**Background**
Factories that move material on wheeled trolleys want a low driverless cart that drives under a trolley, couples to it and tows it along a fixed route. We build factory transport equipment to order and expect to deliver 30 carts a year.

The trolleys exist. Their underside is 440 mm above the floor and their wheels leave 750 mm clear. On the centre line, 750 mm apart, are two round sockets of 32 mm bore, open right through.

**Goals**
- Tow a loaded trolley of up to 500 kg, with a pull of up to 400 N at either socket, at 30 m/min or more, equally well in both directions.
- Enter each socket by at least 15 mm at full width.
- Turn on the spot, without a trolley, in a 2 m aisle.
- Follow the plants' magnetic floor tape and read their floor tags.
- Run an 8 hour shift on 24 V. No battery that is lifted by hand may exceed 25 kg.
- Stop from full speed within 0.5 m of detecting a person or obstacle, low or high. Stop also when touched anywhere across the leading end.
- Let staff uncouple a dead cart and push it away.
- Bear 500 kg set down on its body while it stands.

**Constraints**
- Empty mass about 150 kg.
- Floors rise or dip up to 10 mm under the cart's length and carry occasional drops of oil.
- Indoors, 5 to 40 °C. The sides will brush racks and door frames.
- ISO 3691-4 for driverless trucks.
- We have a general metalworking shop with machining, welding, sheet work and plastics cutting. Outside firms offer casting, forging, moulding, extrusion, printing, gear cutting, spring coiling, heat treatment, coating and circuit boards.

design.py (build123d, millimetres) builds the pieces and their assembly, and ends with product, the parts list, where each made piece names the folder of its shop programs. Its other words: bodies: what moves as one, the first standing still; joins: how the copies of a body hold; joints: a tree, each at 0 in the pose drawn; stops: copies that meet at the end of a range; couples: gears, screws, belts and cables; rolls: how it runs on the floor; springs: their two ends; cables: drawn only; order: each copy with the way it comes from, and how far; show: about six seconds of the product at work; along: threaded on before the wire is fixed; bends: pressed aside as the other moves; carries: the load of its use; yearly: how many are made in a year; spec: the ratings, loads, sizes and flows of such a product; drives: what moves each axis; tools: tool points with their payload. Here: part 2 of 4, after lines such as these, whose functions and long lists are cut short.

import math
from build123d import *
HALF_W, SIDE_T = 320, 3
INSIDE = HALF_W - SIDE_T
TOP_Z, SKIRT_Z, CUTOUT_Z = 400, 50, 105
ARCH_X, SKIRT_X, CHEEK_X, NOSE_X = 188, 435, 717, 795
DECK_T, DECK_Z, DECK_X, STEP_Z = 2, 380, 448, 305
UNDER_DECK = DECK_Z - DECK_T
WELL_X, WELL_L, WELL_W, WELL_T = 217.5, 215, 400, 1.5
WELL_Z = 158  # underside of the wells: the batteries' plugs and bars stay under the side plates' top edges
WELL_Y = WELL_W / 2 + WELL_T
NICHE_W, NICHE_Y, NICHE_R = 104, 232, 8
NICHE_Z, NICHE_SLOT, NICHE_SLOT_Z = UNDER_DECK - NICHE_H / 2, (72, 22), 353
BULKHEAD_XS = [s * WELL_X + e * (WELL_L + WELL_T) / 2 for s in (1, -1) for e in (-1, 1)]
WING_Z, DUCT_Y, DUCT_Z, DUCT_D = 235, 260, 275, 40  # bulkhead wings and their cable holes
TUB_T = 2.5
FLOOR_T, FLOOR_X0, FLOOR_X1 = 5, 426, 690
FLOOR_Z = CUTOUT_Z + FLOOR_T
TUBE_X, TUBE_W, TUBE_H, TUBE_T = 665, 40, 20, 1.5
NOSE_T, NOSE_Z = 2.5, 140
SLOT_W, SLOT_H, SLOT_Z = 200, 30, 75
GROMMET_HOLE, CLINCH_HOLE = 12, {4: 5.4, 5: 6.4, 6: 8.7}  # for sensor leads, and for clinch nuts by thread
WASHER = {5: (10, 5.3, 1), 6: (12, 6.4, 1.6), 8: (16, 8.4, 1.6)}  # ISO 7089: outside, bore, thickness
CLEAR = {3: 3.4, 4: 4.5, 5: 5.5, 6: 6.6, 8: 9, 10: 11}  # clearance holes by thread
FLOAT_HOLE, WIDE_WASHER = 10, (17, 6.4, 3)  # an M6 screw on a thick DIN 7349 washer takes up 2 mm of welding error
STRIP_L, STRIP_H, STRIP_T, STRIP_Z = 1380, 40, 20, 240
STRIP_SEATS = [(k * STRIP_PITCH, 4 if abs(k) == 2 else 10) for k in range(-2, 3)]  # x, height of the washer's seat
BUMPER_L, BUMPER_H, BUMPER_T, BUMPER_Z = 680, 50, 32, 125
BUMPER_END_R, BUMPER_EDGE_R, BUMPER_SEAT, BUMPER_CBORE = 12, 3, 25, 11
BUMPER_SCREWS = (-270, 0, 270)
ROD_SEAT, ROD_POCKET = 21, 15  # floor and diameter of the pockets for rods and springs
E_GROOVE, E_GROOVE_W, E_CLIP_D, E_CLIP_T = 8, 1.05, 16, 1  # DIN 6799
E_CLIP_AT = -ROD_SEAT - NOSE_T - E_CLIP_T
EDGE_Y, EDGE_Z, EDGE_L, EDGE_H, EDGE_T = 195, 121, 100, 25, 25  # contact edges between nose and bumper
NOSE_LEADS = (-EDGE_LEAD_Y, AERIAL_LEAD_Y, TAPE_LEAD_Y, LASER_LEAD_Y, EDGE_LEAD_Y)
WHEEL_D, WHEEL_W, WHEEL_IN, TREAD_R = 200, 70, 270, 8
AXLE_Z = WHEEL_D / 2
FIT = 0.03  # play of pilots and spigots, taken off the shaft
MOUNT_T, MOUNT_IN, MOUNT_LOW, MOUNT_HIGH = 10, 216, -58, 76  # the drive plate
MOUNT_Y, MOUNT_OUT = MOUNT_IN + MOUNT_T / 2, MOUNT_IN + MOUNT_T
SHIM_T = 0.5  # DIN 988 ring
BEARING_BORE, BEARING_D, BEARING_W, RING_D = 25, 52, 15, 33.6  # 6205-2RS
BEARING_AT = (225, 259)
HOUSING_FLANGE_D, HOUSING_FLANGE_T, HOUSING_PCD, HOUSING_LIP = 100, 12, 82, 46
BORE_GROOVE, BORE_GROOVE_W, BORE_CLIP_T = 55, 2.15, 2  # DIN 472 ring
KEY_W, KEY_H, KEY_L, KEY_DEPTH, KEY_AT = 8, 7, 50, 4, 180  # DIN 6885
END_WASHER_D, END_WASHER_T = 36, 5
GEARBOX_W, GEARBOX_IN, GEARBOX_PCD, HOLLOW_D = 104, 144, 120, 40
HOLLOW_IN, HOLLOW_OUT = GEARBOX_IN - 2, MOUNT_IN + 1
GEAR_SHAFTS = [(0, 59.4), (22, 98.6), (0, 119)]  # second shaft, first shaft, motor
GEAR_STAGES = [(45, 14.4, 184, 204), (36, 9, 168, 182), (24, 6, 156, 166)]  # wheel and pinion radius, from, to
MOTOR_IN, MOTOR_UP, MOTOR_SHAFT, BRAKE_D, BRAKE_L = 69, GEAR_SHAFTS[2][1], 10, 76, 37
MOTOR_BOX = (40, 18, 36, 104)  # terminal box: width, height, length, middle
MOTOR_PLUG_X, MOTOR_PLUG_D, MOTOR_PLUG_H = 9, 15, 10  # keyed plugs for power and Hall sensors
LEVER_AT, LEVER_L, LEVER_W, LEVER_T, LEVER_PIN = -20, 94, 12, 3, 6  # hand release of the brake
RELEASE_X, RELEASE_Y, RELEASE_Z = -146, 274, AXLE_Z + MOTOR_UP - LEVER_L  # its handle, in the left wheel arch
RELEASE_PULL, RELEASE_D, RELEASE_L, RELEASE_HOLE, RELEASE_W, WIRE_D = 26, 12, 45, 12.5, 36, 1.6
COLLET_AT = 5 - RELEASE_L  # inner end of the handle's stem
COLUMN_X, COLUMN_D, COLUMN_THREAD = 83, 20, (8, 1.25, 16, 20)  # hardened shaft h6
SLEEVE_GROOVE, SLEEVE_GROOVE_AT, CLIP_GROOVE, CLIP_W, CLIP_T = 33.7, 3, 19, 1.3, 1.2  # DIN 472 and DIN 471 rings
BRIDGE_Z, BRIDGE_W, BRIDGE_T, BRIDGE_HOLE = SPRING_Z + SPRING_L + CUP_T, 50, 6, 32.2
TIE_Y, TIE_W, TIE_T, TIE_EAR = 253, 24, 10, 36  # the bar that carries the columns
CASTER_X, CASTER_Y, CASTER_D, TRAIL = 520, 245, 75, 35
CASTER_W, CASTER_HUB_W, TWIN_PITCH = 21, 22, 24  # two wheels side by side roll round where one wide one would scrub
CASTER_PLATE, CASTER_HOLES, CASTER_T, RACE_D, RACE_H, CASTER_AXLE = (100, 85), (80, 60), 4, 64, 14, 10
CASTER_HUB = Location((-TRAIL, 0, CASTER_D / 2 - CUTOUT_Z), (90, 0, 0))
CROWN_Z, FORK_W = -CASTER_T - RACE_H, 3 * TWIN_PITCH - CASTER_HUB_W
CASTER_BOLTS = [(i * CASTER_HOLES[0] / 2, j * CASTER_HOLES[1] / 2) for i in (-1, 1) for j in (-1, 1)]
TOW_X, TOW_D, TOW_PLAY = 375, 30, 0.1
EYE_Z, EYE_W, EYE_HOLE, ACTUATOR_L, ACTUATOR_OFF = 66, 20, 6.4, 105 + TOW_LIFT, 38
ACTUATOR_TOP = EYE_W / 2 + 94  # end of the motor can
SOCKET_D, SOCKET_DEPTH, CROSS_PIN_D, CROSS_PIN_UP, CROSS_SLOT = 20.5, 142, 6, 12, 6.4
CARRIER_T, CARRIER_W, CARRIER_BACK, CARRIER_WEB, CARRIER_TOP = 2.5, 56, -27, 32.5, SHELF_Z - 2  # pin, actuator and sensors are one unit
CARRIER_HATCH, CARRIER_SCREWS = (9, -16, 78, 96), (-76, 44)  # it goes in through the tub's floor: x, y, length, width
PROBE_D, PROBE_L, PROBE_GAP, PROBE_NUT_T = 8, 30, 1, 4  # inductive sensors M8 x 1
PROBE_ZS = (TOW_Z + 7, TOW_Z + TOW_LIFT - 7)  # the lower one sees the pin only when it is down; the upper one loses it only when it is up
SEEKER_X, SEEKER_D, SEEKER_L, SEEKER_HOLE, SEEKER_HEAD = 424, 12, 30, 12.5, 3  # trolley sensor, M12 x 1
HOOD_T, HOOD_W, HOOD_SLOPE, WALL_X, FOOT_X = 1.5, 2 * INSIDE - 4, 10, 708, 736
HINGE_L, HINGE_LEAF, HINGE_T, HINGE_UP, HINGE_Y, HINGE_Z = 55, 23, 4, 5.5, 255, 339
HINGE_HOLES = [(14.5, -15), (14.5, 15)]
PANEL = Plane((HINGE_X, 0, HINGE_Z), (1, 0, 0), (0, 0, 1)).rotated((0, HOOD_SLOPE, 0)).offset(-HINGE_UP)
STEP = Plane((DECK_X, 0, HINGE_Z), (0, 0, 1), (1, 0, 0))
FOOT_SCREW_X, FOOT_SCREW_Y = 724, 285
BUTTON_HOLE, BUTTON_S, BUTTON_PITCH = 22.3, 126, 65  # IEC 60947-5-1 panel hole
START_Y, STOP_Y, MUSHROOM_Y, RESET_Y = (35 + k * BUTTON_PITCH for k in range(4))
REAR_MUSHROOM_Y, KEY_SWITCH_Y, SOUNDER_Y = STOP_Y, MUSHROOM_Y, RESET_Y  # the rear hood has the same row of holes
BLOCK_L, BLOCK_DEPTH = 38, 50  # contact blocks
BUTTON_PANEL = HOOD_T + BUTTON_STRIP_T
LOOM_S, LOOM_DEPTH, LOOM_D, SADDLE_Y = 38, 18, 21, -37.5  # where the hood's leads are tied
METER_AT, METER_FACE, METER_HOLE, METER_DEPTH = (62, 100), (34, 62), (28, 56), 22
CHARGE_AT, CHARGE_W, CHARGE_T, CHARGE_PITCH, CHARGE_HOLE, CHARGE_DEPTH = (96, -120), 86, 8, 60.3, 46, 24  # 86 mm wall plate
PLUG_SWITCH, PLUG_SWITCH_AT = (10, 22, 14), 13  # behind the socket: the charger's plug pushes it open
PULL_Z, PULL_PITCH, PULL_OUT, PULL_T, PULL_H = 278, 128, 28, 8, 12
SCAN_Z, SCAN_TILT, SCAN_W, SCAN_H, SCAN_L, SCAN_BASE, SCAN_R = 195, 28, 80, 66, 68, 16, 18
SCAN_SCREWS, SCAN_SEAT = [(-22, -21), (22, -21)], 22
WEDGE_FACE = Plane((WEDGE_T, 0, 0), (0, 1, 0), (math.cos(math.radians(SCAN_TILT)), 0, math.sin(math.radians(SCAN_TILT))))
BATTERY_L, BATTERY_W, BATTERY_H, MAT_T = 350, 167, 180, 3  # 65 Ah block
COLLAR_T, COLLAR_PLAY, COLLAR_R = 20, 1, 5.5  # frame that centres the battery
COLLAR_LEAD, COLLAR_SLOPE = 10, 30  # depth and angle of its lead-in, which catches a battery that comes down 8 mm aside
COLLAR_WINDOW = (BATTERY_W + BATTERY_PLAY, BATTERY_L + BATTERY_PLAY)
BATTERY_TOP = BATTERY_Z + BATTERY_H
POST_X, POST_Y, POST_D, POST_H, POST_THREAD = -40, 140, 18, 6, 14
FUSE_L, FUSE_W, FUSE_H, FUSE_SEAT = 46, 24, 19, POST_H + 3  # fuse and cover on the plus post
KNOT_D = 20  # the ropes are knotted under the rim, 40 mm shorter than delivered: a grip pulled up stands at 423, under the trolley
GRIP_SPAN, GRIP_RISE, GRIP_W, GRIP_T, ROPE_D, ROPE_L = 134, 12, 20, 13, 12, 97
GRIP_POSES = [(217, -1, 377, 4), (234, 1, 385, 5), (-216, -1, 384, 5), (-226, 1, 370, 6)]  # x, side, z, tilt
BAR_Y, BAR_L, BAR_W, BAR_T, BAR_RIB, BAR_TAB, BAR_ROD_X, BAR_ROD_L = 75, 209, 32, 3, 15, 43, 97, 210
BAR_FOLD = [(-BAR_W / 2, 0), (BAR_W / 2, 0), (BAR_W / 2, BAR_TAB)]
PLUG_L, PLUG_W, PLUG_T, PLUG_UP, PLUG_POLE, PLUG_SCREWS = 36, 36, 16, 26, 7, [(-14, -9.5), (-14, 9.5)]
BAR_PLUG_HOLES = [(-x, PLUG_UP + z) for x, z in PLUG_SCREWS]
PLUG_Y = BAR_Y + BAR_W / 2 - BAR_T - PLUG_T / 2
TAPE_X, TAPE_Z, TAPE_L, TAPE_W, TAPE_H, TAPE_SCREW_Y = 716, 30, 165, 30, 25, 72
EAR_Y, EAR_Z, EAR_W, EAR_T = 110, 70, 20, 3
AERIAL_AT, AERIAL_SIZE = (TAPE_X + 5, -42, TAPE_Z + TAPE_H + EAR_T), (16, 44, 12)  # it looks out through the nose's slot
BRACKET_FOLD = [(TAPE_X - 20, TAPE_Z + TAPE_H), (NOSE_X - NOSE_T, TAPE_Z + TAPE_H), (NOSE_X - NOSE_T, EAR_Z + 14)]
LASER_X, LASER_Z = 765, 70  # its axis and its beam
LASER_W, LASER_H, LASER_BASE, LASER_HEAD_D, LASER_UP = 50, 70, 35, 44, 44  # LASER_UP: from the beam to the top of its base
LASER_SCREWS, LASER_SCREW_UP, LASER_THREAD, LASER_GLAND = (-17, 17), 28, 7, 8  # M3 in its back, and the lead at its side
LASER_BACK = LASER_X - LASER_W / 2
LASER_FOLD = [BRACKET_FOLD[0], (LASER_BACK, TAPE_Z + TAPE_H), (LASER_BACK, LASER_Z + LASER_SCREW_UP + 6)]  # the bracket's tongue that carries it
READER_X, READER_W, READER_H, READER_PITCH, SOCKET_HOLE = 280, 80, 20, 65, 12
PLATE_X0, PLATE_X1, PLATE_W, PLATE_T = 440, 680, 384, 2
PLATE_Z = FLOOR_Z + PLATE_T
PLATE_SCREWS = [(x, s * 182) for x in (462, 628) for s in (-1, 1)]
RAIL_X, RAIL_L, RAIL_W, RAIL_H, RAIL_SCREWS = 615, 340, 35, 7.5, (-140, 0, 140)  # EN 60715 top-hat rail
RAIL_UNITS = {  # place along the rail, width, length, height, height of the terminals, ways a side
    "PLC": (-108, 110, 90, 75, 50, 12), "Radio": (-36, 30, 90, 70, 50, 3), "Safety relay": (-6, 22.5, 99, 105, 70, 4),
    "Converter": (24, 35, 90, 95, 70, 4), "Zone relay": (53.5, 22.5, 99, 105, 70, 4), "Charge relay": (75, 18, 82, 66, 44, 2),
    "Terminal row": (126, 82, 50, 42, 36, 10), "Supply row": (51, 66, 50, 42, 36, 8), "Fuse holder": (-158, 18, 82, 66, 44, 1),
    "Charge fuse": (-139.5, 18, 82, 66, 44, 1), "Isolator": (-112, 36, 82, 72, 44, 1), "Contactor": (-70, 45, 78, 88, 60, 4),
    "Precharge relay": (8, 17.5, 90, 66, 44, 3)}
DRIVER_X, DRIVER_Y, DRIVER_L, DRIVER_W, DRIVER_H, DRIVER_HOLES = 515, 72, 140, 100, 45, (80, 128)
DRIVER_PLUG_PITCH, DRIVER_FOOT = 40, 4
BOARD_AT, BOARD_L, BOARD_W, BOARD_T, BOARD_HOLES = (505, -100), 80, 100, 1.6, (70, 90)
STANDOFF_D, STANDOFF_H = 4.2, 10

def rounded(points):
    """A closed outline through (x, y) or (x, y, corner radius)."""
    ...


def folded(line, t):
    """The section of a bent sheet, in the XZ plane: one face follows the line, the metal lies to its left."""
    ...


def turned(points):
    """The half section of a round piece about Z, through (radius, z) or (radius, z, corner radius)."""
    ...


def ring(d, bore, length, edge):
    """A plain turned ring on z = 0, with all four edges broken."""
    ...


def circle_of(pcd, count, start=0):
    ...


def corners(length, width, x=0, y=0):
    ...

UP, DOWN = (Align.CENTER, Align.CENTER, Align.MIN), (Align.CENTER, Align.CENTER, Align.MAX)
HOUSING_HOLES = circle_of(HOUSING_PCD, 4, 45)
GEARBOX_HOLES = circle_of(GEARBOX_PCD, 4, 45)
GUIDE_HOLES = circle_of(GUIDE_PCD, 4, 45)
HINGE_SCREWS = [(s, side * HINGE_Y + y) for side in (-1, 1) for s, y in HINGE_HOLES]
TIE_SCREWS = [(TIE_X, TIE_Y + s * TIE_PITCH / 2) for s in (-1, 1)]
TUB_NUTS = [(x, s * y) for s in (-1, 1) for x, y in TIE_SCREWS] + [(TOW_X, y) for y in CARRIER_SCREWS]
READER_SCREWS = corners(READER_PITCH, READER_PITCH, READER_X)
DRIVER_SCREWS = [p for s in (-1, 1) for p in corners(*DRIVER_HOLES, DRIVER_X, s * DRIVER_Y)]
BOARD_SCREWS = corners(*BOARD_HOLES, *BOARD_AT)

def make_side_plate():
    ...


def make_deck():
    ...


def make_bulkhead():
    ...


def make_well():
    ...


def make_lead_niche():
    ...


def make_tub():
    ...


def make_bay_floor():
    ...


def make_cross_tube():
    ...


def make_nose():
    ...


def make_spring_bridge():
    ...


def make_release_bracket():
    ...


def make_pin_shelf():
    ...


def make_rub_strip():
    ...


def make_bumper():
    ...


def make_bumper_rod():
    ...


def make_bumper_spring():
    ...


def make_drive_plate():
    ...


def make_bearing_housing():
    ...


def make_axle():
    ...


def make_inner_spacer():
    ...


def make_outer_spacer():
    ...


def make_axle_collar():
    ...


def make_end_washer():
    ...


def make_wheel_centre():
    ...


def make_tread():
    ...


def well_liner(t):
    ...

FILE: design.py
def make_battery_collar():
    with BuildPart() as collar:
        add(well_liner(COLLAR_T))
        with BuildSketch(Plane.XY.offset(COLLAR_T - COLLAR_LEAD)) as window:
            RectangleRounded(*COLLAR_WINDOW, COLLAR_R)
        extrude(amount=COLLAR_LEAD - COLLAR_T, mode=Mode.SUBTRACT)
        extrude(window.sketch, amount=COLLAR_LEAD, taper=-COLLAR_SLOPE, mode=Mode.SUBTRACT)
    return collar.part


def make_battery_bar():
    with BuildPart() as bar:
        extrude(folded(BAR_FOLD, BAR_T), amount=BAR_L / 2, both=True)
        with BuildSketch(Plane.YZ.offset(BAR_W / 2)):  # the rib is low, but for the tab that carries the plug
            add(rounded([(PLUG_L, BAR_RIB, 4), (BAR_L, BAR_RIB), (BAR_L, 2 * BAR_TAB), (PLUG_L, 2 * BAR_TAB)]))
            add(rounded([(0, BAR_RIB, 4), (0, 2 * BAR_TAB), (-BAR_L, 2 * BAR_TAB), (-BAR_L, BAR_RIB)]))
            with Locations(*BAR_PLUG_HOLES):
                Circle(3 / 2)  # M3
        extrude(amount=-BAR_T, mode=Mode.SUBTRACT)
        with Locations((0, BAR_ROD_X, BAR_T), (0, -BAR_ROD_X, BAR_T)):
            Hole(CLEAR[6] / 2, BAR_T)
    return bar.part


def make_tape_bracket():
    with BuildPart() as bracket:
        extrude(folded(BRACKET_FOLD, EAR_T), amount=EAR_Y + EAR_W / 2, both=True)
        with BuildSketch(Plane.XY.offset(TAPE_Z + TAPE_H)):
            with Locations((NOSE_X, 0)):
                RectangleRounded(2 * (NOSE_X - TAPE_X - TAPE_W / 2), 2 * EAR_Y - EAR_W, 6)  # open behind the nose's slot
        extrude(amount=SLOT_Z, mode=Mode.SUBTRACT)
        extrude(folded(LASER_FOLD, EAR_T), amount=LASER_W / 2, both=True)
        with BuildSketch(Plane.YZ.offset(LASER_BACK)):
            with Locations(*[(y, LASER_Z + LASER_SCREW_UP) for y in LASER_SCREWS]):
                Circle(CLEAR[3] / 2)
        extrude(amount=-EAR_T, mode=Mode.SUBTRACT)
        with BuildSketch(Plane.YZ.offset(NOSE_X - NOSE_T)):
            with Locations((EAR_Y, EAR_Z), (-EAR_Y, EAR_Z)):
                Circle(CLINCH_HOLE[4] / 2)
        extrude(amount=-EAR_T, mode=Mode.SUBTRACT)
        with Locations(*[(TAPE_X, s * TAPE_SCREW_Y, TAPE_Z + TAPE_H + EAR_T) for s in (-1, 1)]):
            Hole(CLEAR[4] / 2, EAR_T)
        with Locations((TAPE_X, 0, TAPE_Z + TAPE_H + EAR_T)):
            Hole(SOCKET_HOLE / 2, EAR_T)
    return bracket.part


def mounting_plate(holes, d):
    with BuildPart() as plate:
        with BuildSketch():
            with Locations((PLATE_X0, 0)):
                RectangleRounded(PLATE_X1 - PLATE_X0, PLATE_W, 5, align=(Align.MIN, Align.CENTER))
            with Locations(*PLATE_SCREWS):
                Circle(CLEAR[5] / 2, mode=Mode.SUBTRACT)
            with Locations(*[(RAIL_X, y) for y in RAIL_SCREWS]):
                Circle(CLINCH_HOLE[4] / 2, mode=Mode.SUBTRACT)
            with Locations(*holes):
                Circle(d / 2, mode=Mode.SUBTRACT)
        extrude(amount=PLATE_T)
    return plate.part


def make_control_plate():
    return mounting_plate(BOARD_SCREWS, STANDOFF_D)


def make_power_plate():
    return mounting_plate(DRIVER_SCREWS, CLINCH_HOLE[4])


def make_pin_board():
    with BuildPart() as board:
        with BuildSketch():
            Rectangle(BOARD_L, BOARD_W)
            with Locations(*corners(*BOARD_HOLES)):
                Circle(3.2 / 2, mode=Mode.SUBTRACT)
        extrude(amount=BOARD_T)
    return board.part


# ================================================================ standard parts
def screw(kind, d, length):
    """ISO 4762 cap, ISO 7380 button or ISO 10642 countersunk screw; the shank points down from z = 0."""
    key = {"cap": {3: 2.5, 4: 3, 5: 4, 6: 5, 8: 6}, "button": {4: 2.5, 5: 3}, "sunk": {4: 2.5}}[kind][d]
    tip = [(0, -length), (0.4 * d, -length), (d / 2, 0.1 * d - length)]
    if kind == "cap":
        r, top = {3: 5.5, 4: 7, 5: 8.5, 6: 10, 8: 13}[d] / 2, d
        head = [(d / 2, 0), (r, 0), (r, 0.9 * d), (r - 0.1 * d, top)]
    elif kind == "button":
        r, top = 0.95 * d, 0.55 * d
        head = [(d / 2, 0), (r, 0), (r, 0.1 * d), (0.45 * d, top, 0.4 * d)]
    else:
        top, head = 0, [(d / 2, -0.62 * d), (1.12 * d, 0)]
    with BuildPart() as part:
        revolve(turned(tip + head + [(0, top)]), Axis.Z)
        with BuildSketch(Plane.XY.offset(top)):
            RegularPolygon(key / 2, 6, major_radius=False)
        extrude(amount=-0.4 * d, mode=Mode.SUBTRACT)
    return part.part


def nut(d, flats, height, collar=0):
    with BuildPart() as part:
        with BuildSketch():
            RegularPolygon(flats / 2, 6, major_radius=False)
        extrude(amount=height)
        if collar:
            Cylinder(0.47 * flats, height + collar, align=UP)  # holds the nylon ring
        Hole(d / 2)
    return part.part


def lock_nut(d):
    return nut(d, *{4: (7, 3.2, 1.8), 6: (10, 5.2, 1.8), 8: (13, 6.8, 2.4)}[d])


def threaded_rod(d, length):
    with BuildPart() as rod:
        Cylinder(d / 2, length, align=DOWN)
        chamfer(rod.edges().group_by(Axis.Z)[0], 0.6)
    return rod.part


def clinch_nut(d, body, height):
    with BuildPart() as part:
        Cylinder(body / 2, height, align=UP)
        Cylinder(CLINCH_HOLE[d] / 2, 0.9, align=DOWN)
        Hole(d / 2)
    return part.part


def make_e_clip():
    with BuildPart() as clip:
        add(ring(E_CLIP_D, E_GROOVE, E_CLIP_T, 0))
        Box(E_CLIP_D, E_GROOVE - 1, E_CLIP_T, align=(Align.MIN, Align.CENTER, Align.MIN), mode=Mode.SUBTRACT)
    return clip.part


def make_shaft_circlip():
    with BuildPart() as clip:
        with BuildSketch():
            with Locations((0, 0.5)):
                Circle(CLIP_GROOVE / 2 + 2.1)
            with Locations((-3.8, -10.4), (3.8, -10.4)):
                Circle(2.4)
                Circle(1, mode=Mode.SUBTRACT)  # for the pliers
            Circle(CLIP_GROOVE / 2, mode=Mode.SUBTRACT)
            Rectangle(3.6, CLIP_GROOVE, align=(Align.CENTER, Align.MAX), mode=Mode.SUBTRACT)
        extrude(amount=CLIP_T)
    return clip.part


def bore_circlip(groove, t, width, eye):
    """DIN 472: width is its mean radial width, eye the radius of the two lugs."""
    with BuildPart() as clip:
        with BuildSketch():
            Circle(groove / 2)
            with Locations((0, -width / 4)):
                Circle(groove / 2 - width, mode=Mode.SUBTRACT)
            with Locations(*circle_of(groove - 2.7 * eye, 1, -106), *circle_of(groove - 2.7 * eye, 1, -74)):
                Circle(eye)
                Circle(0.4 * eye, mode=Mode.SUBTRACT)  # for the pliers
            Rectangle(groove / 7, groove, align=(Align.CENTER, Align.MAX), mode=Mode.SUBTRACT)
        extrude(amount=t)
    return clip.part


def make_key():
    with BuildPart() as key:
        with BuildSketch():
            SlotOverall(KEY_L, KEY_W)
        extrude(amount=KEY_H)
    return key.part


def make_cross_pin():
    with BuildPart() as pin:
        Cylinder(CROSS_PIN_D / 2, 28)
        chamfer(pin.edges().filter_by(GeomType.CIRCLE), 0.6)
        Hole(CROSS_PIN_D / 2 - 1.2)
        Box(0.7, CROSS_PIN_D, 28, align=(Align.CENTER, Align.MAX, Align.CENTER), mode=Mode.SUBTRACT)
    return pin.part


def grommet(hole, bore, lip):
    """For a 1.5 mm panel that reaches down from z = 0."""
    r, f, t = hole / 2, 2, WELL_T
    with BuildPart() as part:
        revolve(turned([(bore / 2, f), (r + lip, f, 1), (r + lip, 0), (r, 0), (r, -t), (r + lip, -t), (r + lip, -t - f, 1), (bore / 2, -t - f)]), Axis.Z)
    return part.part


def make_oval_grommet():
    """For the niche's slot, in a panel that reaches down from z = 0."""
    (length, width), lip = NICHE_SLOT, 2
    with BuildPart() as part:
        for z, height, grow in ((0, lip, lip), (-WELL_T, WELL_T, 0), (-WELL_T - lip, lip, 0.6)):  # flange, neck and barb
            with BuildSketch(Plane.XY.offset(z)):
                SlotOverall(length + 2 * grow, width + 2 * grow)
                SlotOverall(length - 2 * lip, width - 2 * lip, mode=Mode.SUBTRACT)
            extrude(amount=height)
        fillet(part.faces().sort_by(Axis.Z)[-1].edges(), 1)
    return part.part


def cable_bush(t):
    """Pushed into a panel of thickness t that reaches down from z = 0, until its barb springs out."""
    r = GROMMET_HOLE / 2
    with BuildPart() as bush:
        revolve(turned([(r - 2, 2), (r + 2, 2, 1), (r + 2, 0), (r, 0), (r, -t), (r + 0.6, -t), (r - 0.6, -t - 2), (r - 2, -t - 2)]), Axis.Z)
    return bush.part


# ================================================================ gearmotor
def steps(rows, grow=0.0, run=0.0):
    """A stepped shaft about Z from rows of (radius, from, to); grown, it is the room that the shaft turns in."""
    with BuildPart() as shaft:
        for r, low, high in rows:
            more = grow if r > 6.5 else run
            with Locations((0, 0, low - more)):
                Cylinder(r + more, high - low + 2 * more, align=UP)
    return shaft.part


def layshaft_rows(k):
    """Shaft k carries the pinion of stage k and the wheel of the stage before it; teeth aren't drawn."""
    return [(6, GEARBOX_IN + 5, MOUNT_IN - 5), (GEAR_STAGES[k][1] - 0.2, *GEAR_STAGES[k][2:]), (GEAR_STAGES[k + 1][0] - 0.2, *GEAR_STAGES[k + 1][2:])]


def make_gearbox_case():
    with BuildPart() as case:
        with BuildSketch(Plane.XY.offset(GEARBOX_IN)):
            with Locations((0, MOTOR_UP / 2)):
                RectangleRounded(GEARBOX_W, GEARBOX_W + MOTOR_UP, 8)
        extrude(amount=MOUNT_IN - GEARBOX_IN)
        Cylinder(HOLLOW_D / 2 + 0.05, MOUNT_IN, align=UP, mode=Mode.SUBTRACT)
        add(steps([(GEAR_STAGES[0][0], *GEAR_STAGES[0][2:])], 0.3), mode=Mode.SUBTRACT)
        for k in (0, 1):
            with Locations(GEAR_SHAFTS[k]):
                add(steps(layshaft_rows(k), 1, 0.05), mode=Mode.SUBTRACT)
        with Locations((0, MOTOR_UP, GEARBOX_IN)):
            Cylinder(GEAR_STAGES[2][1] + 1, GEAR_STAGES[2][3] + 1 - GEARBOX_IN, align=UP, mode=Mode.SUBTRACT)
        with Locations(*[(x, y, MOUNT_IN) for x, y in GEARBOX_HOLES]):
            Hole(8 / 2, 18)  # M8
    return case.part


def make_gearbox_output():
    with BuildPart() as shaft:
        add(steps([(HOLLOW_D / 2, HOLLOW_IN, HOLLOW_OUT), (GEAR_STAGES[0][0] - 0.2, *GEAR_STAGES[0][2:])]))
        Cylinder(BEARING_BORE / 2, HOLLOW_OUT, align=UP, mode=Mode.SUBTRACT)
        Box(KEY_W, BEARING_BORE / 2 + 3.3, 2 * HOLLOW_OUT, align=(Align.CENTER, Align.MIN, Align.MIN), mode=Mode.SUBTRACT)
    return shaft.part


def make_motor_housing():
    width, height, length, middle = MOTOR_BOX
    with BuildPart() as motor:
        with BuildSketch(Plane.XY.offset(MOTOR_IN)):
            RectangleRounded(GEARBOX_W, GEARBOX_W, 8)
        extrude(amount=GEARBOX_IN - MOTOR_IN)
        with BuildSketch(Plane.XY.offset(MOTOR_IN)):
            with Locations(*corners(GEARBOX_W, GEARBOX_W)):
                RectangleRounded(34, 34, 7)  # clears the flange's screws
            with GridLocations(GEARBOX_W, 10, 2, 5):
                Rectangle(6, 4)  # cooling grooves
        extrude(amount=GEARBOX_IN - MOTOR_IN - 10, mode=Mode.SUBTRACT)
        with Locations((0, GEARBOX_W / 2 + height / 2, middle)):
            Box(width, height, length)
        with Locations(*[Location((s * MOTOR_PLUG_X, GEARBOX_W / 2 + height, middle), (-90, 0, 0)) for s in (-1, 1)]):
            Cylinder(MOTOR_PLUG_D / 2, MOTOR_PLUG_H, align=UP)
        add(steps([(46, MOTOR_IN + 8, GEARBOX_IN - 8), (MOTOR_SHAFT / 2 + 0.05, MOTOR_IN, GEARBOX_IN)]), mode=Mode.SUBTRACT)
    return motor.part


def make_motor_stator():
    with BuildPart() as stator:
        with BuildSketch(Plane.XY.offset(MOTOR_IN + 20)):
            Circle(46)
            Circle(26, mode=Mode.SUBTRACT)
            with PolarLocations(33, 12):
                Circle(4.5, mode=Mode.SUBTRACT)  # slots between the coils
        extrude(amount=36)
    return stator.part


def make_motor_rotor():
    return steps([(MOTOR_SHAFT / 2, MOTOR_IN - 24, GEAR_STAGES[2][2]), (25.5, MOTOR_IN + 20, MOTOR_IN + 56),
                  (8, MOTOR_IN + 8.1, GEARBOX_IN - 8.1), (GEAR_STAGES[2][1] - 0.2, *GEAR_STAGES[2][2:])])


def make_hall_board():
    with BuildPart() as board:
        add(ring(76, 36, 1.6, 0))
        with Locations((0, 0, 1.6)), PolarLocations(23, 3, 60, 72):
            Box(3, 4, 6, align=UP)  # the three Hall sensors
    return board.part


def make_brake_coil():
    with BuildPart() as brake:
        Cylinder(BRAKE_D / 2, BRAKE_L, align=DOWN)
        chamfer(brake.edges().group_by(Axis.Z)[0], 1)
        add(steps([(29.5, -10.7, -4.9), (9.5, -BRAKE_L, 0)]), mode=Mode.SUBTRACT)
        with Locations((0, 0, -BRAKE_L)), PolarLocations(33, 3, 30):
            Cylinder(3.5, 4, align=DOWN)  # screw heads
        with Locations((0, 0, LEVER_AT)), PolarLocations(BRAKE_D / 2 - 1, 2):
            Cylinder(LEVER_PIN / 2, LEVER_T + 4, rotation=(0, 90, 0), align=UP)  # the release lever's pivots
    return brake.part


def make_brake_lever():
    """A stirrup under the brake that rocks about X; drawn away from the motor, it lifts the armature off the disc."""
    inner = BRAKE_D / 2 + 2
    with BuildPart() as lever:
        add(Pos(0, 0, -LEVER_W / 2) * ring(2 * (inner + LEVER_T), 2 * inner, LEVER_W, 0))
        split(bisect_by=Plane.XZ.offset(-LEVER_W / 2))
        with Locations((0, -inner - 1)):
            Box(LEVER_W, LEVER_L - inner + 6, 2 * LEVER_T, align=(Align.CENTER, Align.MAX, Align.CENTER))
        with Locations(Rot(0, 90, 0)):
            Hole(LEVER_PIN / 2 + 0.05)
        with Locations((0, -LEVER_L)):
            Hole(WIRE_D)
    return lever.part


def make_release_bush():
    with BuildPart() as bush:
        with BuildSketch():
            RegularPolygon(18 / 2, 6, major_radius=False)
        extrude(amount=6)
        Cylinder(RELEASE_D / 2, RELEASE_L, align=DOWN)  # M12 x 1
        add(steps([(WIRE_D, -RELEASE_L, 0), (4.5, COLLET_AT, COLLET_AT + 4 + RELEASE_PULL), (3.05, COLLET_AT, 6)]), mode=Mode.SUBTRACT)
    return bush.part


def make_release_handle():
    with BuildPart() as handle:
        with Locations(Location((0, 0, 30), (90, 0, 0))):
            Cylinder(6, 56)
        fillet(handle.edges().filter_by(GeomType.CIRCLE), 3)
        add(steps([(4.4, COLLET_AT, COLLET_AT + 4), (3, COLLET_AT, 30)]))
    return handle.part


def make_brake_disc():
    with BuildPart() as disc:
        add(steps([(28.5, -10.5, -5), (9, -19, -5)]))
        Hole(MOTOR_SHAFT / 2)
    return disc.part


# ================================================================ caster
def make_caster_plate():
    with BuildPart() as plate:
        with BuildSketch():
            RectangleRounded(*CASTER_PLATE, 8)
            with Locations(*CASTER_BOLTS):
                Circle(CLEAR[8] / 2, mode=Mode.SUBTRACT)
        extrude(amount=-CASTER_T)
        Cylinder(RACE_D / 2 - 2, CASTER_T + RACE_H / 2 - 0.1, align=DOWN)  # upper ball race
        add(steps([(8, CROWN_Z - CASTER_T - 0.2, -1), (12, CROWN_Z - CASTER_T - 3, CROWN_Z - CASTER_T - 0.1)]))  # king pin
    return plate.part


def make_caster_fork():
    hub = CASTER_HUB.position
    with BuildPart() as fork:
        with BuildSketch(Plane.XZ):
            with Locations((hub.X, hub.Z)):
                Circle(14)
            with Locations((0, CROWN_Z - 6)):
                Rectangle(RACE_D, 12)
            make_hull()
        extrude(amount=FORK_W / 2 + CASTER_T, both=True)
        with Locations((0, 0, CROWN_Z - CASTER_T)):
            Box(2 * CASTER_D, FORK_W, CUTOUT_Z, align=DOWN, mode=Mode.SUBTRACT)
        with Locations((0, 0, CROWN_Z)):
            Cylinder(RACE_D / 2, RACE_H / 2, align=UP)  # lower ball race
        Hole(8.1)
        with Locations(CASTER_HUB):
            Hole(CASTER_AXLE / 2)
    return fork.part


def make_caster_axle():
    half = FORK_W / 2 + CASTER_T
    with BuildPart() as axle:
        Cylinder(CASTER_AXLE / 2, 2 * half)
        with Locations(*[(0, 0, k * TWIN_PITCH) for k in (-1, 0, 1)]):
            Cylinder(8, TWIN_PITCH - CASTER_HUB_W - 0.2)  # spacers beside and between the wheels
        with BuildSketch(Plane.XY.offset(half), Plane.XY.offset(-half - 6.5)):
            RegularPolygon(17 / 2, 6, major_radius=False)
        extrude(amount=6.5)
    return axle.part


def make_caster_wheel():
    with BuildPart() as wheel:
        Cylinder(CASTER_D / 2, CASTER_W)
        fillet(wheel.edges().filter_by(GeomType.CIRCLE), 4)
        Cylinder(12, CASTER_HUB_W)
        Hole(CASTER_AXLE / 2 + 0.1)
    return wheel.part


# ================================================================ tow pin actuator and sensors
def make_actuator_housing():
    low, top = EYE_W / 2 + 6, ACTUATOR_L - 17
    with BuildPart() as housing:
        with BuildSketch(Plane.XY.offset(low)):
            with Locations((0, -ACTUATOR_OFF / 2)):
                SlotCenterToCenter(ACTUATOR_OFF, 44, rotation=90)
        extrude(amount=30)
        fillet(housing.edges().filter_by(Axis.Z, reverse=True), 2.5)
        add(steps([(16.5, low + 30, top), (18, top - 14, top)]))
        Box(EYE_W, EYE_W, low, align=UP)
        with Locations(Rot(90, 0, 0)):
            Cylinder(EYE_W / 2, EYE_W)
            Hole(EYE_HOLE / 2)
        add(steps([(EYE_W / 2 + 0.1, low + 28, top)]), mode=Mode.SUBTRACT)
    return housing.part


def make_actuator_motor():
    with BuildPart() as motor:
        with Locations((0, -ACTUATOR_OFF, ACTUATOR_TOP)):
            Cylinder(17, 58, align=DOWN)
        fillet(motor.edges().group_by(Axis.Z)[-1], 3)
    return motor.part


def make_actuator_rod():
    with BuildPart() as rod:
        add(steps([(EYE_W / 2, EYE_W / 2 + 34, ACTUATOR_L + EYE_W / 2)]))
        chamfer(rod.edges().group_by(Axis.Z)[-1], 0.5)
        with Locations(Location((0, 0, ACTUATOR_L), (90, 0, 0))):
            Hole(CROSS_PIN_D / 2)
    return rod.part


def make_pin_sensor():
    with BuildPart() as sensor:
        Cylinder(PROBE_D / 2, PROBE_L, align=UP)
        chamfer(sensor.edges().filter_by(GeomType.CIRCLE), 0.5)
    return sensor.part


def make_trolley_sensor():
    with BuildPart() as sensor:
        Cylinder(SEEKER_D / 2, SEEKER_L, align=DOWN)
        chamfer(sensor.edges().group_by(Axis.Z)[0], 0.6)
        Cylinder(20 / 2, SEEKER_HEAD, align=DOWN)  # head with the lens
        chamfer(sensor.edges().group_by(Axis.Z)[-1], 1)
    return sensor.part


def make_tape_sensor():
    with BuildPart() as sensor:
        Box(TAPE_W, TAPE_L, TAPE_H, align=DOWN)
        fillet(sensor.edges().filter_by(Axis.Y), 2)
        with Locations((0, TAPE_SCREW_Y), (0, -TAPE_SCREW_Y)):
            Hole(4 / 2, 9)  # M4
        Cylinder(SOCKET_HOLE / 2 - 1, 10, align=UP)  # M8 socket
    return sensor.part


def make_floor_scanner():
    """Head down, its beam at z = 0."""
    with BuildPart() as scanner:
        with BuildSketch(Plane.XY.offset(LASER_UP)):
            RectangleRounded(LASER_W, LASER_W, 3)
        extrude(amount=-LASER_BASE)
        with Locations((0, 0, LASER_UP)):
            Cylinder(LASER_HEAD_D / 2, LASER_H, align=DOWN)  # the window
        fillet(scanner.edges().group_by(Axis.Z)[0], 6)
        with Locations(Location((0, LASER_W / 2, LASER_SCREW_UP), (-90, 0, 0))):
            Cylinder(4.5, LASER_GLAND, align=UP)
        with Locations(*[Location((-LASER_W / 2, y, LASER_SCREW_UP), (0, -90, 0)) for y in LASER_SCREWS]):
            Hole(3 / 2, LASER_THREAD)  # M3
    return scanner.part


def make_tag_reader():
    with BuildPart() as reader:
        with BuildSketch():
            RectangleRounded(READER_W, READER_W, 6)
        extrude(amount=READER_H)
        with Locations(*[(x, y, READER_H) for x, y in corners(READER_PITCH, READER_PITCH)]):
            CounterBoreHole(CLEAR[4] / 2, 4, 8)
        Cylinder(SOCKET_HOLE / 2 - 1, 10, align=DOWN)  # M8 socket
    return reader.part


def make_aerial():
    with BuildPart() as aerial:
        Box(*AERIAL_SIZE, align=UP)
        fillet(aerial.edges().filter_by(Axis.Z), 5)
    return aerial.part


def make_contact_edge():
    with BuildPart() as edge:
        with BuildSketch(Plane.YZ):
            add(rounded([(-EDGE_H / 2, 0), (EDGE_H / 2, 0), (EDGE_H / 2, EDGE_T, 12), (-EDGE_H / 2, EDGE_T, 12)]))
            with Locations((0, EDGE_T - EDGE_H / 2)):
                Circle(EDGE_H / 2 - 3, mode=Mode.SUBTRACT)  # switching chamber
        extrude(amount=EDGE_L / 2, both=True)
    return edge.part


def scanner_plan(grow, low):
    """The obstacle sensor from above, from low out to its rounded nose."""
    half, tip = SCAN_W / 2 + grow, SCAN_L + grow
    return Plane.XZ * rounded([(-half, low), (half, low), (half, tip, SCAN_R + grow), (-half, tip, SCAN_R + grow)])


def make_scanner_base():
    with BuildPart() as base:
        Box(SCAN_W, SCAN_H, SCAN_BASE, align=UP)
        fillet(base.edges().filter_by(Axis.Z), 2)
        with Locations(*SCAN_SCREWS):
            Hole(CLEAR[4] / 2)
    return base.part


def make_scanner_cover():
    with BuildPart() as cover:
        extrude(scanner_plan(0, SCAN_BASE), amount=SCAN_H / 2, both=True)
        with Locations(*[(x, y, SCAN_L) for x, y in SCAN_SCREWS]):
            CounterBoreHole(CLEAR[4] / 2, 4, SCAN_L - SCAN_SEAT)
    return cover.part


def make_scanner_band():
    with BuildPart() as band:
        extrude(scanner_plan(2.5, SCAN_BASE + 4), amount=6, both=True)
        extrude(scanner_plan(0, SCAN_BASE), amount=6, both=True, mode=Mode.SUBTRACT)
    return band.part

# ================================================================ hood fittings
def hinge_leaf(knuckles):
    """The back lies on z = 0 and the leaf points along +x from the pin; knuckles are (middle, length)."""
    r = HINGE_UP - 0.3
    with BuildPart() as leaf:
        extrude(rounded([(HINGE_UP, -HINGE_L / 2), (HINGE_LEAF, -HINGE_L / 2, 4), (HINGE_LEAF, HINGE_L / 2, 4), (HINGE_UP, HINGE_L / 2)]), amount=HINGE_T)
        for y, length in knuckles:
            with Locations((1, y, 0.4)):
                Box(HINGE_UP, length, HINGE_T - 0.4, align=(Align.MIN, Align.CENTER, Align.MIN))
            with Locations(Location((0, y, HINGE_UP), (90, 0, 0))):
                Cylinder(r, length)
        with Locations(*[(x, y, HINGE_T) for x, y in HINGE_HOLES]):
            CounterSinkHole(CLEAR[4] / 2, 1.12 * 4, counter_sink_angle=90)
    return leaf.part


def make_hinge_fixed_leaf():
    with BuildPart() as leaf:
        add(hinge_leaf([(s * (HINGE_L / 2 - 7), 14) for s in (-1, 1)]))
        with Locations(Location((0, 0, HINGE_UP), (90, 0, 0))):
            Cylinder(3, HINGE_L)
    return leaf.part


def make_hinge_moving_leaf():
    with BuildPart() as leaf:
        add(hinge_leaf([(0, HINGE_L - 28.4)]))
        with Locations(Location((0, 0, HINGE_UP), (90, 0, 0))):
            Hole(3.02)
    return leaf.part


def make_pull_handle():
    with BuildPart() as handle:
        with BuildLine(Plane.XZ) as path:
            FilletPolyline((-PULL_PITCH / 2, 0), (-PULL_PITCH / 2, PULL_OUT), (PULL_PITCH / 2, PULL_OUT), (PULL_PITCH / 2, 0), radius=12)
        with BuildSketch():
            with Locations((-PULL_PITCH / 2, 0)):
                RectangleRounded(PULL_T, PULL_H, 2)
        sweep(path=path.line)
        with Locations((-PULL_PITCH / 2, 0), (PULL_PITCH / 2, 0)):
            Cylinder(4 / 2, 10, align=UP, mode=Mode.SUBTRACT)  # M4
    return handle.part


def make_button_bezel():
    with BuildPart() as bezel:
        Cylinder(15, 11, align=UP)
        chamfer(bezel.edges().group_by(Axis.Z)[-1], 1.5)
        Cylinder(22 / 2, 14, align=DOWN)  # M22 x 1.5
        with Locations((0, 0, 11)):
            Hole(11.5, 9)
    return bezel.part


def button_cap(top):
    with BuildPart() as cap:
        add(steps([(11.5, 6, top)]))
        fillet(cap.edges().group_by(Axis.Z)[-1], 3)
    return cap.part


def make_key_lock():
    with BuildPart() as lock:
        add(button_cap(12))
        with BuildSketch(Plane.XZ):
            with Locations((0, 12)):
                Rectangle(8, 8)
            with Locations((0, 24)):
                RectangleRounded(24, 20, 7)  # the key's bow
        extrude(amount=1, both=True)
    return lock.part


def make_sounder_cap():
    with BuildPart() as cap:
        add(button_cap(13))
        with Locations((0, 0, 13)), PolarLocations(5, 6):
            Cylinder(1.2, 4, align=DOWN, mode=Mode.SUBTRACT)  # sound holes
    return cap.part


def make_mushroom_head():
    with BuildPart() as head:
        add(steps([(20, 16, 37)]))
        fillet(head.edges().group_by(Axis.Z)[-1], 3)
        add(steps([(11.5, 6, 16)]))
    return head.part


def make_contact_block():
    with BuildPart() as block:
        with Locations((0, 0, -BUTTON_PANEL)):
            Cylinder(14.5, 16, align=DOWN)  # fixing ring and coupling
            with Locations((0, 0, -16)), GridLocations(0, 10, 1, 2):
                Box(BLOCK_L, 9.8, BLOCK_DEPTH - BUTTON_PANEL - 16, align=DOWN)
            Hole(22 / 2, 14)
        with Locations((0, 0, -BLOCK_DEPTH)), GridLocations(BLOCK_L - 10, 10, 2, 2):
            Cylinder(3, 3, align=UP, mode=Mode.SUBTRACT)  # terminal screws
    return block.part


def make_loom_saddle():
    """A self-adhesive base under z = 0, with the tie that closes round the loom."""
    drop = LOOM_DEPTH - HOOD_T
    with BuildPart() as saddle:
        Box(25, 25, 2, align=DOWN)
        Box(10, 8, drop - LOOM_D / 2, align=DOWN)
        with Locations(Location((0, 0, -drop), (90, 0, 0))):
            Cylinder(LOOM_D / 2 + 1.3, 4.8)
            Hole(LOOM_D / 2)
    return saddle.part


def make_meter():
    length, width = METER_HOLE
    with BuildPart() as meter:
        with BuildSketch():
            RectangleRounded(*METER_FACE, 2)
        extrude(amount=2.5)
        with BuildSketch(Plane.XY.offset(2.5)):
            Rectangle(length - 8, width - 12)
        extrude(amount=-0.6, mode=Mode.SUBTRACT)  # display
        Box(length - 0.4, width - 6, METER_DEPTH, align=DOWN)
        for s in (-1, 1):  # a sprung barb at each end
            arm = [(width / 2 - 3.5, -METER_DEPTH), (width / 2 - 0.2, -METER_DEPTH), (width / 2 - 0.2, -8), (width / 2 + 0.6, -HOOD_T - 0.5),
                   (width / 2 + 0.6, -HOOD_T), (width / 2 - 0.2, -HOOD_T), (width / 2 - 0.2, -0.5), (width / 2 - 1.4, -0.5),
                   (width / 2 - 1.4, 2 - METER_DEPTH), (width / 2 - 3.5, 2 - METER_DEPTH)]
            extrude(Plane.YZ * rounded([(s * y, z) for y, z in arm]), amount=6, both=True)
    return meter.part


def make_socket_body():
    with BuildPart() as body:
        with BuildSketch():
            RectangleRounded(CHARGE_W - 2, CHARGE_W - 2, 8)
        extrude(amount=CHARGE_T - 3)
        Cylinder(CHARGE_HOLE / 2 - 0.5, CHARGE_DEPTH, align=DOWN)
        with Locations((PLUG_SWITCH_AT, 0, -CHARGE_DEPTH)):
            Box(*PLUG_SWITCH, align=DOWN)
        with GridLocations(0, CHARGE_PITCH, 1, 2):
            Hole(CLEAR[4] / 2)
    return body.part


def make_socket_face():
    with BuildPart() as face:
        with BuildSketch(Plane.XY.offset(CHARGE_T - 3)):
            RectangleRounded(CHARGE_W, CHARGE_W, 9)
        extrude(amount=3)
        fillet(face.edges().group_by(Axis.Z)[-1], 1)
        with BuildSketch(Plane.XY.offset(CHARGE_T)):
            Circle(23)
            Circle(21.5, mode=Mode.SUBTRACT)
        extrude(amount=-1.5, mode=Mode.SUBTRACT)
        with PolarLocations(11, 3, 180):
            Box(8, 4, 2 * CHARGE_T + 1, mode=Mode.SUBTRACT)  # three contacts
        with GridLocations(0, CHARGE_PITCH, 1, 2):
            Hole(CLEAR[4] / 2, CHARGE_T)
    return face.part


# ================================================================ batteries and switchgear
def post_root():
    """What is moulded into the lid: a neck and a square foot."""
    with BuildPart() as root:
        Cylinder(6, 10, align=DOWN)
        with Locations((0, 0, -10)):
            Box(15, 15, 4, align=DOWN)
    return root.part


def make_battery_case():
    with BuildPart() as case:
        Box(BATTERY_W, BATTERY_L, BATTERY_H, align=UP)
        fillet(case.edges().filter_by(Axis.Z), 5)
        with BuildSketch(Plane.XY.offset(BATTERY_H - 25)):
            RectangleRounded(BATTERY_W + 14, BATTERY_L + 2 * ROPE_D + 10, 5)  # rim of the lid
            with GridLocations(0, BATTERY_L + ROPE_D, 1, 2):
                Rectangle(BATTERY_W + 8, ROPE_D, mode=Mode.SUBTRACT)  # the handles' ropes hang here
        extrude(amount=16)
        with Locations((40, -35, BATTERY_H)), GridLocations(0, 30, 1, 6):
            Cylinder(9, 2, align=UP)  # vent caps
        with Locations(*[(POST_X, s * POST_Y, BATTERY_H) for s in (-1, 1)]):
            add(post_root(), mode=Mode.SUBTRACT)
    return case.part


def make_battery_post():
    with BuildPart() as post:
        add(post_root())
        Cylinder(POST_D / 2, POST_H, align=UP)
        with Locations((0, 0, POST_H)):
            Hole(6 / 2, POST_THREAD)  # M6
    return post.part


def make_post_fuse():
    with BuildPart() as fuse:
        with BuildSketch():
            with Locations((0, (FUSE_L - FUSE_W) / 2)):
                RectangleRounded(FUSE_W, FUSE_L, 8)
        extrude(amount=FUSE_H)
        fillet(fuse.edges().group_by(Axis.Z)[-1], 4)
        Cylinder(POST_D / 2 + 0.2, POST_H, align=UP, mode=Mode.SUBTRACT)
        with Locations((0, 0, FUSE_H)):
            CounterBoreHole(CLEAR[6] / 2, 11 / 2, FUSE_H - FUSE_SEAT)
    return fuse.part


def make_battery_handle(side):
    half = GRIP_SPAN / 2
    with BuildPart() as handle:
        with BuildSketch(Plane.XZ):
            with BuildLine():
                ThreePointArc((-half, 0), (0, GRIP_RISE), (half, 0))
                offset(amount=GRIP_T / 2)
            make_face()
        extrude(amount=GRIP_W / 2, both=True)
        fillet(handle.edges().filter_by(Axis.Y, reverse=True), 3)
        with BuildSketch():
            with Locations((-half, 0), (half, 0)):
                RectangleRounded(ROPE_D, ROPE_D, 4)  # braided rope
        extrude(amount=-ROPE_L)
        with Locations(*[(x, side * (KNOT_D - ROPE_D + 1) / 2, -ROPE_L) for x in (-half, half)]):
            Sphere(KNOT_D / 2)
    return handle.part


def plug_half(way):
    """One half of a two-pole connector that lies along x, its leads leaving toward way."""
    with BuildPart() as half:
        with Locations((way * PLUG_L / 2, 0, 0)):
            Box(PLUG_L, PLUG_W, PLUG_T)
        fillet(half.edges().filter_by(Axis.X), 1.5)
        with Locations((way * 25, 0, PLUG_T / 2)), GridLocations(5, 0, 3, 1):
            Box(2, PLUG_W, 2, mode=Mode.SUBTRACT)  # grip
        with Locations((-4, 0, 0)):
            Box(8, PLUG_W - 8, PLUG_T - 6, mode=Mode.ADD if way > 0 else Mode.SUBTRACT)  # tongue and its mouth
        if way < 0:
            with Locations(*PLUG_SCREWS):
                Hole(CLEAR[3] / 2)
    return half.part


def make_rail():
    half, web = RAIL_W / 2, 27 / 2
    right = [(web, 0), (web, RAIL_H - 1), (half, RAIL_H - 1), (half, RAIL_H), (web - 1, RAIL_H), (web - 1, 1)]
    with BuildPart() as rail:
        extrude(Plane.XZ * rounded(right + [(-x, z) for x, z in reversed(right)]), amount=RAIL_L / 2, both=True)
        with Locations(*[(0, y) for y in RAIL_SCREWS]):
            Hole(CLEAR[4] / 2)
    return rail.part


def way_y(name, k):
    """Where terminal k of a rail unit lies, from the unit's middle."""
    _, width, *_, ways = RAIL_UNITS[name]
    return (k + 0.5) * width / ways - width / 2


def rail_unit(name):
    """A housing that clips on the top-hat rail, with a row of screw terminals on each shoulder."""
    _, width, length, height, shoulder, ways = RAIL_UNITS[name]
    clip = RAIL_W / 2
    right = [(clip, 0), (clip, -1), (clip - 0.6, -1), (clip - 0.6, -1.4), (clip + 0.4, -4), (clip + 1.2, -4), (clip + 1.2, 8), (clip + 2.5, 8), (clip + 2.5, 0),
             (length / 2, 0), (length / 2, shoulder), (length / 2 - 14, shoulder), (length / 2 - 14, height, 2)]
    with BuildPart() as unit:
        extrude(Plane.XZ * rounded(right + [(-p[0], *p[1:]) for p in reversed(right)]), amount=width / 2, both=True)
        with Locations(*[(s * (length / 2 - 6), way_y(name, k), shoulder) for s in (-1, 1) for k in range(ways)]):
            Box(5, 5, 2, mode=Mode.SUBTRACT)
        with Locations((0, 0, height)):
            Box(length - 36, width - 6, 1, mode=Mode.SUBTRACT)  # face with its lamps
    return unit.part


def make_driver():
    with BuildPart() as driver:
        Box(DRIVER_W, DRIVER_L, DRIVER_FOOT, align=UP)
        Box(DRIVER_W, DRIVER_L - 24, DRIVER_H, align=UP)
        with Locations((0, 0, DRIVER_H)):
            with GridLocations(7, 0, 8, 1):
                Box(4, DRIVER_L, 16, mode=Mode.SUBTRACT)  # cooling fins
            with GridLocations(DRIVER_W - 20, DRIVER_PLUG_PITCH, 2, 3):
                Box(12, 30, 8, align=UP)  # keyed plugs
        with Locations(*corners(*DRIVER_HOLES)):
            Hole(CLEAR[4] / 2)
    return driver.part


# ================================================================ places
def facing(point, way):
    """A place whose z axis points along way."""
    return Location(Plane(point, z_dir=way))


ENDS = [Location(), Rot(0, 0, 180)]
SIDES = (-1, 1)
UPRIGHT, FLIP = Rot(90, 0, 0), Rot(180, 0, 0)
AXLES = [end * Pos(0, 0, AXLE_Z) * UPRIGHT for end in ENDS]
MOTORS = [axle * Pos(0, MOTOR_UP) for axle in AXLES]
LEVERS = [motor * Pos(0, 0, MOTOR_IN + LEVER_AT) for motor in MOTORS]
RELEASE = Pos(RELEASE_X, RELEASE_Y, RELEASE_Z) * Rot(-90, 0, 0)
COLUMN_AT = [(i * COLUMN_X, s * MOUNT_Y) for s in SIDES for i in (-1, 1)]
COLUMNS = [Pos(x, y) for x, y in COLUMN_AT]
TIES = [Pos(i * x, s * y, SKIRT_Z - TIE_T) * FLIP for s in SIDES for i in (-1, 1) for x, y in TIE_SCREWS]
CASTER_AT = [(i * CASTER_X, j * CASTER_Y) for i in (1, -1) for j in SIDES]
CASTERS = [Pos(x, y, CUTOUT_Z) for x, y in CASTER_AT]
TOWS = [end * Pos(TOW_X, 0) for end in ENDS]
ACTUATORS = [tow * Pos(0, 0, EYE_Z) for tow in TOWS]
CARRIER_FEET = [tow * Pos(0, y, SKIRT_Z - CARRIER_T) * FLIP for tow in TOWS for y in CARRIER_SCREWS]
PROBES = [tow * Pos(0, 0, z) * Rot(0, 90, 0) for tow in TOWS for z in PROBE_ZS]
PANELS = [end * PANEL.location for end in ENDS]
STEPS = [end * STEP.location for end in ENDS]
WEDGES = [end * Pos(WALL_X, 0, SCAN_Z) for end in ENDS]
SCANNERS = [wedge * WEDGE_FACE.location for wedge in WEDGES]
NOSES = [end * Plane.YZ.offset(NOSE_X).location for end in ENDS]
RODS = [nose * Pos(y, BUMPER_Z) for nose in NOSES for y in BUMPER_SCREWS]
WALLS = [end * Plane.YZ.offset(WALL_X).location for end in ENDS]
STRIPS = [end * Pos(0, -HALF_W, STRIP_Z) * UPRIGHT for end in ENDS]
WELLS = [Pos(s * WELL_X, 0, 0) for s in (1, -1)]
PLUGS = [well * Pos(0, PLUG_Y, BATTERY_TOP + PLUG_UP) * UPRIGHT for well in WELLS]
GRIPS = [Pos(x, s * (BATTERY_L + ROPE_D) / 2, z) * Rot(0, tilt, 0) for x, s, z, tilt in GRIP_POSES]
BAR_RODS = [well * Pos(s * BAR_ROD_X, BAR_Y) for well in WELLS for s in SIDES]
PUSH_BUTTONS = [PANELS[e] * Pos(BUTTON_S, y) for e, y in ((0, START_Y), (0, STOP_Y), (0, RESET_Y), (1, START_Y))]
MUSHROOMS = [PANELS[0] * Pos(BUTTON_S, MUSHROOM_Y), PANELS[1] * Pos(BUTTON_S, REAR_MUSHROOM_Y)]
KEY_SWITCH, SOUNDER = (PANELS[1] * Pos(BUTTON_S, y) for y in (KEY_SWITCH_Y, SOUNDER_Y))
READER = Pos(READER_X, 0, SKIRT_Z) * FLIP
BOARD_Z = FLOOR_Z + STANDOFF_H


def on_rail(end, name, shift=0):
    return ENDS[end] * Pos(RAIL_X, RAIL_UNITS[name][0] + shift, PLATE_Z + RAIL_H)


if __name__ == "__main__":
    side_plate, bulkhead, well, tub, nose = make_side_plate(), make_bulkhead(), make_well(), make_tub(), make_nose()
    m8x20, m4x8, wide_washer = screw("cap", 8, 20), screw("button", 4, 8), ring(*WIDE_WASHER, 0)
    fine_nut, m4_nut, m6_nut, bezel, block = nut(12, 18, 6), lock_nut(4), lock_nut(6), make_button_bezel(), make_contact_block()
    m4_clinch, m5_clinch, m6_clinch, post = clinch_nut(4, 7.9, 2), clinch_nut(5, 8.7, 2), clinch_nut(6, 11, 4), make_battery_post()

    def put(piece, places):
        return [place * piece for place in places]

    assembly = Compound(children=[
        *put(side_plate, [end * Pos(0, -INSIDE, 0) * UPRIGHT for end in ENDS]),  # Side plate
        Location() * make_deck(),  # Deck-1
        *put(bulkhead, [Plane.YZ.offset(x - WELL_T / 2).location for x in BULKHEAD_XS]),  # Bulkhead
        *put(well, [at * Rot(0, 0, 90) for at in WELLS]),  # Battery well
        *put(make_lead_niche(), [at * Pos(0, WELL_Y, NICHE_Z) * Rot(-90, 0, 0) for at in WELLS]),  # Lead niche
        *put(tub, ENDS),  # Tub
        *put(make_bay_floor(), [end * Pos(0, 0, CUTOUT_Z) for end in ENDS]),  # Bay floor
        *put(make_cross_tube(), [end * Pos(TUBE_X, 0, CUTOUT_Z - TUBE_H / 2) for end in ENDS]),  # Cross tube
        *put(nose, ENDS),  # Nose
        *put(make_spring_bridge(), [Pos(0, s * MOUNT_Y, BRIDGE_Z) for s in SIDES]),  # Spring bridge
        RELEASE * Pos(0, 0, -FLOOR_T) * make_release_bracket(),  # Release bracket-1
        *put(make_pin_shelf(), [end * Pos(TOW_X, 0, 0) * Rot(0, 0, -90) for end in ENDS]),  # Pin shelf
        *put(m6_clinch, [at * Pos(0, 0, WELL_Z) * FLIP for at in BAR_RODS]),  # Clinch nut
        *put(m6_clinch, [at * Pos(x, 0, -SIDE_T) * FLIP for at in STRIPS for x, _ in STRIP_SEATS]),  # Strip nut
        *put(m6_clinch, [end * Pos(x, y, SKIRT_Z + TUB_T) for end in ENDS for x, y in TUB_NUTS]),  # Tub nut
        *put(m5_clinch, [end * Pos(FOOT_SCREW_X, s * FOOT_SCREW_Y, NOSE_Z - NOSE_T) * FLIP for end in ENDS for s in SIDES]),  # Foot nut
        *put(m4_clinch, [end * Pos(TOW_X + x, y, UNDER_DECK) * FLIP for end in ENDS for x, y in GUIDE_HOLES]),  # Guide nut
        *put(m4_clinch, [at * Pos(x, y, -DECK_T) * FLIP for at in STEPS for x, y in HINGE_SCREWS]),  # Step nut
        *put(m4_clinch, [Pos(x, y, SKIRT_Z + TUB_T) for x, y in READER_SCREWS]),  # Reader nut
        *put(cable_bush(NOSE_T), [end * facing((FLOOR_X1, y, EDGE_Z), (-1, 0, 0)) for end in ENDS for y in NOSE_LEADS]),  # Nose grommet
        *put(grommet(DUCT_D, 32, 4), [facing((x + WELL_T / 2, s * DUCT_Y, DUCT_Z), (1, 0, 0)) for x in BULKHEAD_XS for s in SIDES]),  # Duct grommet
        *put(make_oval_grommet(), [at * Pos(0, NICHE_Y, NICHE_SLOT_Z) * UPRIGHT for at in WELLS]),  # Well grommet

        *put(make_rub_strip(), STRIPS),  # Rub strip
        *put(ring(*WASHER[6], 0), [at * Pos(x, 0, z) for at in STRIPS for x, z in STRIP_SEATS]),  # Strip washer
        *put(screw("cap", 6, 20), [at * Pos(x, 0, z + WASHER[6][2]) for at in STRIPS for x, z in STRIP_SEATS[1:-1]]),  # Strip screw
        *put(screw("cap", 6, 16), [at * Pos(x, 0, z + WASHER[6][2]) for at in STRIPS for x, z in STRIP_SEATS[::4]]),  # Strip end screw
        *put(make_bumper(), [at * Pos(0, BUMPER_Z) for at in NOSES]),  # Bumper
        *put(make_contact_edge(), [at * Pos(s * EDGE_Y, EDGE_Z) for at in NOSES for s in SIDES]),  # Contact edge
        *put(make_bumper_rod(), [at * Pos(0, 0, ROD_SEAT) for at in RODS]),  # Bumper rod
        *put(make_bumper_spring(), RODS),  # Bumper spring
        *put(make_e_clip(), [at * Pos(0, 0, ROD_SEAT + E_CLIP_AT) * Rot(0, 0, 90) for at in RODS]),  # Bumper clip
        *put(ring(*WASHER[5], 0), [at * Pos(0, 0, BUMPER_SEAT) for at in RODS]),  # Bumper washer
        *put(screw("cap", 5, 16), [at * Pos(0, 0, BUMPER_SEAT + WASHER[5][2]) for at in RODS]),  # Bumper screw

        *put(make_caster_plate(), CASTERS),  # Caster plate
        *put(make_caster_fork(), CASTERS),  # Caster fork
        *put(make_caster_axle(), [at * CASTER_HUB for at in CASTERS]),  # Caster axle
        *put(make_caster_wheel(), [at * CASTER_HUB * Pos(0, 0, -s * TWIN_PITCH / 2) for at in CASTERS for s in SIDES]),  # Caster wheel
        *put(m8x20, [at * Pos(x, y, FLOOR_T) for at in CASTERS for x, y in CASTER_BOLTS]),  # Caster screw
        *put(lock_nut(8), [at * Pos(x, y, -CASTER_T) * FLIP for at in CASTERS for x, y in CASTER_BOLTS]),  # Caster nut

        *put(make_drive_plate(), [at * Pos(0, 0, MOUNT_IN) for at in AXLES]),  # Drive plate
        *put(make_bearing_housing(), AXLES),  # Bearing housing
        *put(m8x20, [at * Pos(x, y, MOUNT_OUT + HOUSING_FLANGE_T) for at in AXLES for x, y in HOUSING_HOLES]),  # Housing screw
        *put(ring(BEARING_D, RING_D + 2 * FIT, BEARING_W, 0.6), [at * Pos(0, 0, z) for at in AXLES for z in BEARING_AT]),  # Bearing outer ring
        *put(ring(RING_D, BEARING_BORE, BEARING_W, 0.6), [at * Pos(0, 0, z) for at in AXLES for z in BEARING_AT]),  # Bearing inner ring
        *put(make_outer_spacer(), [at * Pos(0, 0, BEARING_AT[0] + BEARING_W) for at in AXLES]),  # Outer spacer
        *put(make_inner_spacer(), [at * Pos(0, 0, BEARING_AT[0] + BEARING_W) for at in AXLES]),  # Inner spacer
        *put(bore_circlip(BORE_GROOVE, BORE_CLIP_T, 3.8, 3), [at * Pos(0, 0, BEARING_AT[0] - BORE_CLIP_T) for at in AXLES]),  # Bore circlip
        *put(make_axle(), AXLES),  # Axle
        *put(make_axle_collar(), [at * Pos(0, 0, HOLLOW_OUT + SHIM_T) for at in AXLES]),  # Axle collar
        *put(ring(35, BEARING_BORE, SHIM_T, 0), [at * Pos(0, 0, HOLLOW_OUT) for at in AXLES]),  # Axle shim
        *put(make_key(), [at * Plane((0, BEARING_BORE / 2 - KEY_DEPTH, KEY_AT), (0, 0, 1), (0, 1, 0)).location for at in AXLES]),  # Key
        *put(make_end_washer(), [at * Pos(0, 0, HOLLOW_IN - END_WASHER_T) for at in AXLES]),  # End washer
        *put(m8x20, [at * Pos(0, 0, HOLLOW_IN - END_WASHER_T) * FLIP for at in AXLES]),  # End screw
        *put(make_gearbox_case(), AXLES),  # Gearbox case
        *put(make_gearbox_output(), AXLES),  # Gearbox output
        *put(steps(layshaft_rows(0)), [at * Pos(*GEAR_SHAFTS[0]) for at in AXLES]),  # Gearbox second shaft
        *put(steps(layshaft_rows(1)), [at * Pos(*GEAR_SHAFTS[1]) for at in AXLES]),  # Gearbox first shaft
        *put(screw("cap", 8, 25), [at * Pos(x, y, MOUNT_OUT) for at in AXLES for x, y in GEARBOX_HOLES]),  # Gearbox screw
        *put(make_motor_housing(), MOTORS),  # Motor housing
        *put(make_motor_stator(), MOTORS),  # Motor stator
        *put(make_motor_rotor(), MOTORS),  # Motor rotor
        *put(make_hall_board(), [at * Pos(0, 0, MOTOR_IN + 8) for at in MOTORS]),  # Hall board
        *put(make_brake_coil(), [at * Pos(0, 0, MOTOR_IN) for at in MOTORS]),  # Brake coil
        *put(make_brake_disc(), [at * Pos(0, 0, MOTOR_IN) for at in MOTORS]),  # Brake disc
        *put(make_brake_lever(), LEVERS),  # Brake lever
        RELEASE * make_release_bush(),  # Release bush-1
        RELEASE * make_release_handle(),  # Release handle-1
        RELEASE * Pos(0, 0, -FLOOR_T) * FLIP * fine_nut,  # Release nut-1
        *put(make_wheel_centre(), [at * Pos(0, 0, WHEEL_IN) for at in AXLES]),  # Wheel centre
        *put(make_tread(), [at * Pos(0, 0, WHEEL_IN) for at in AXLES]),  # Tread
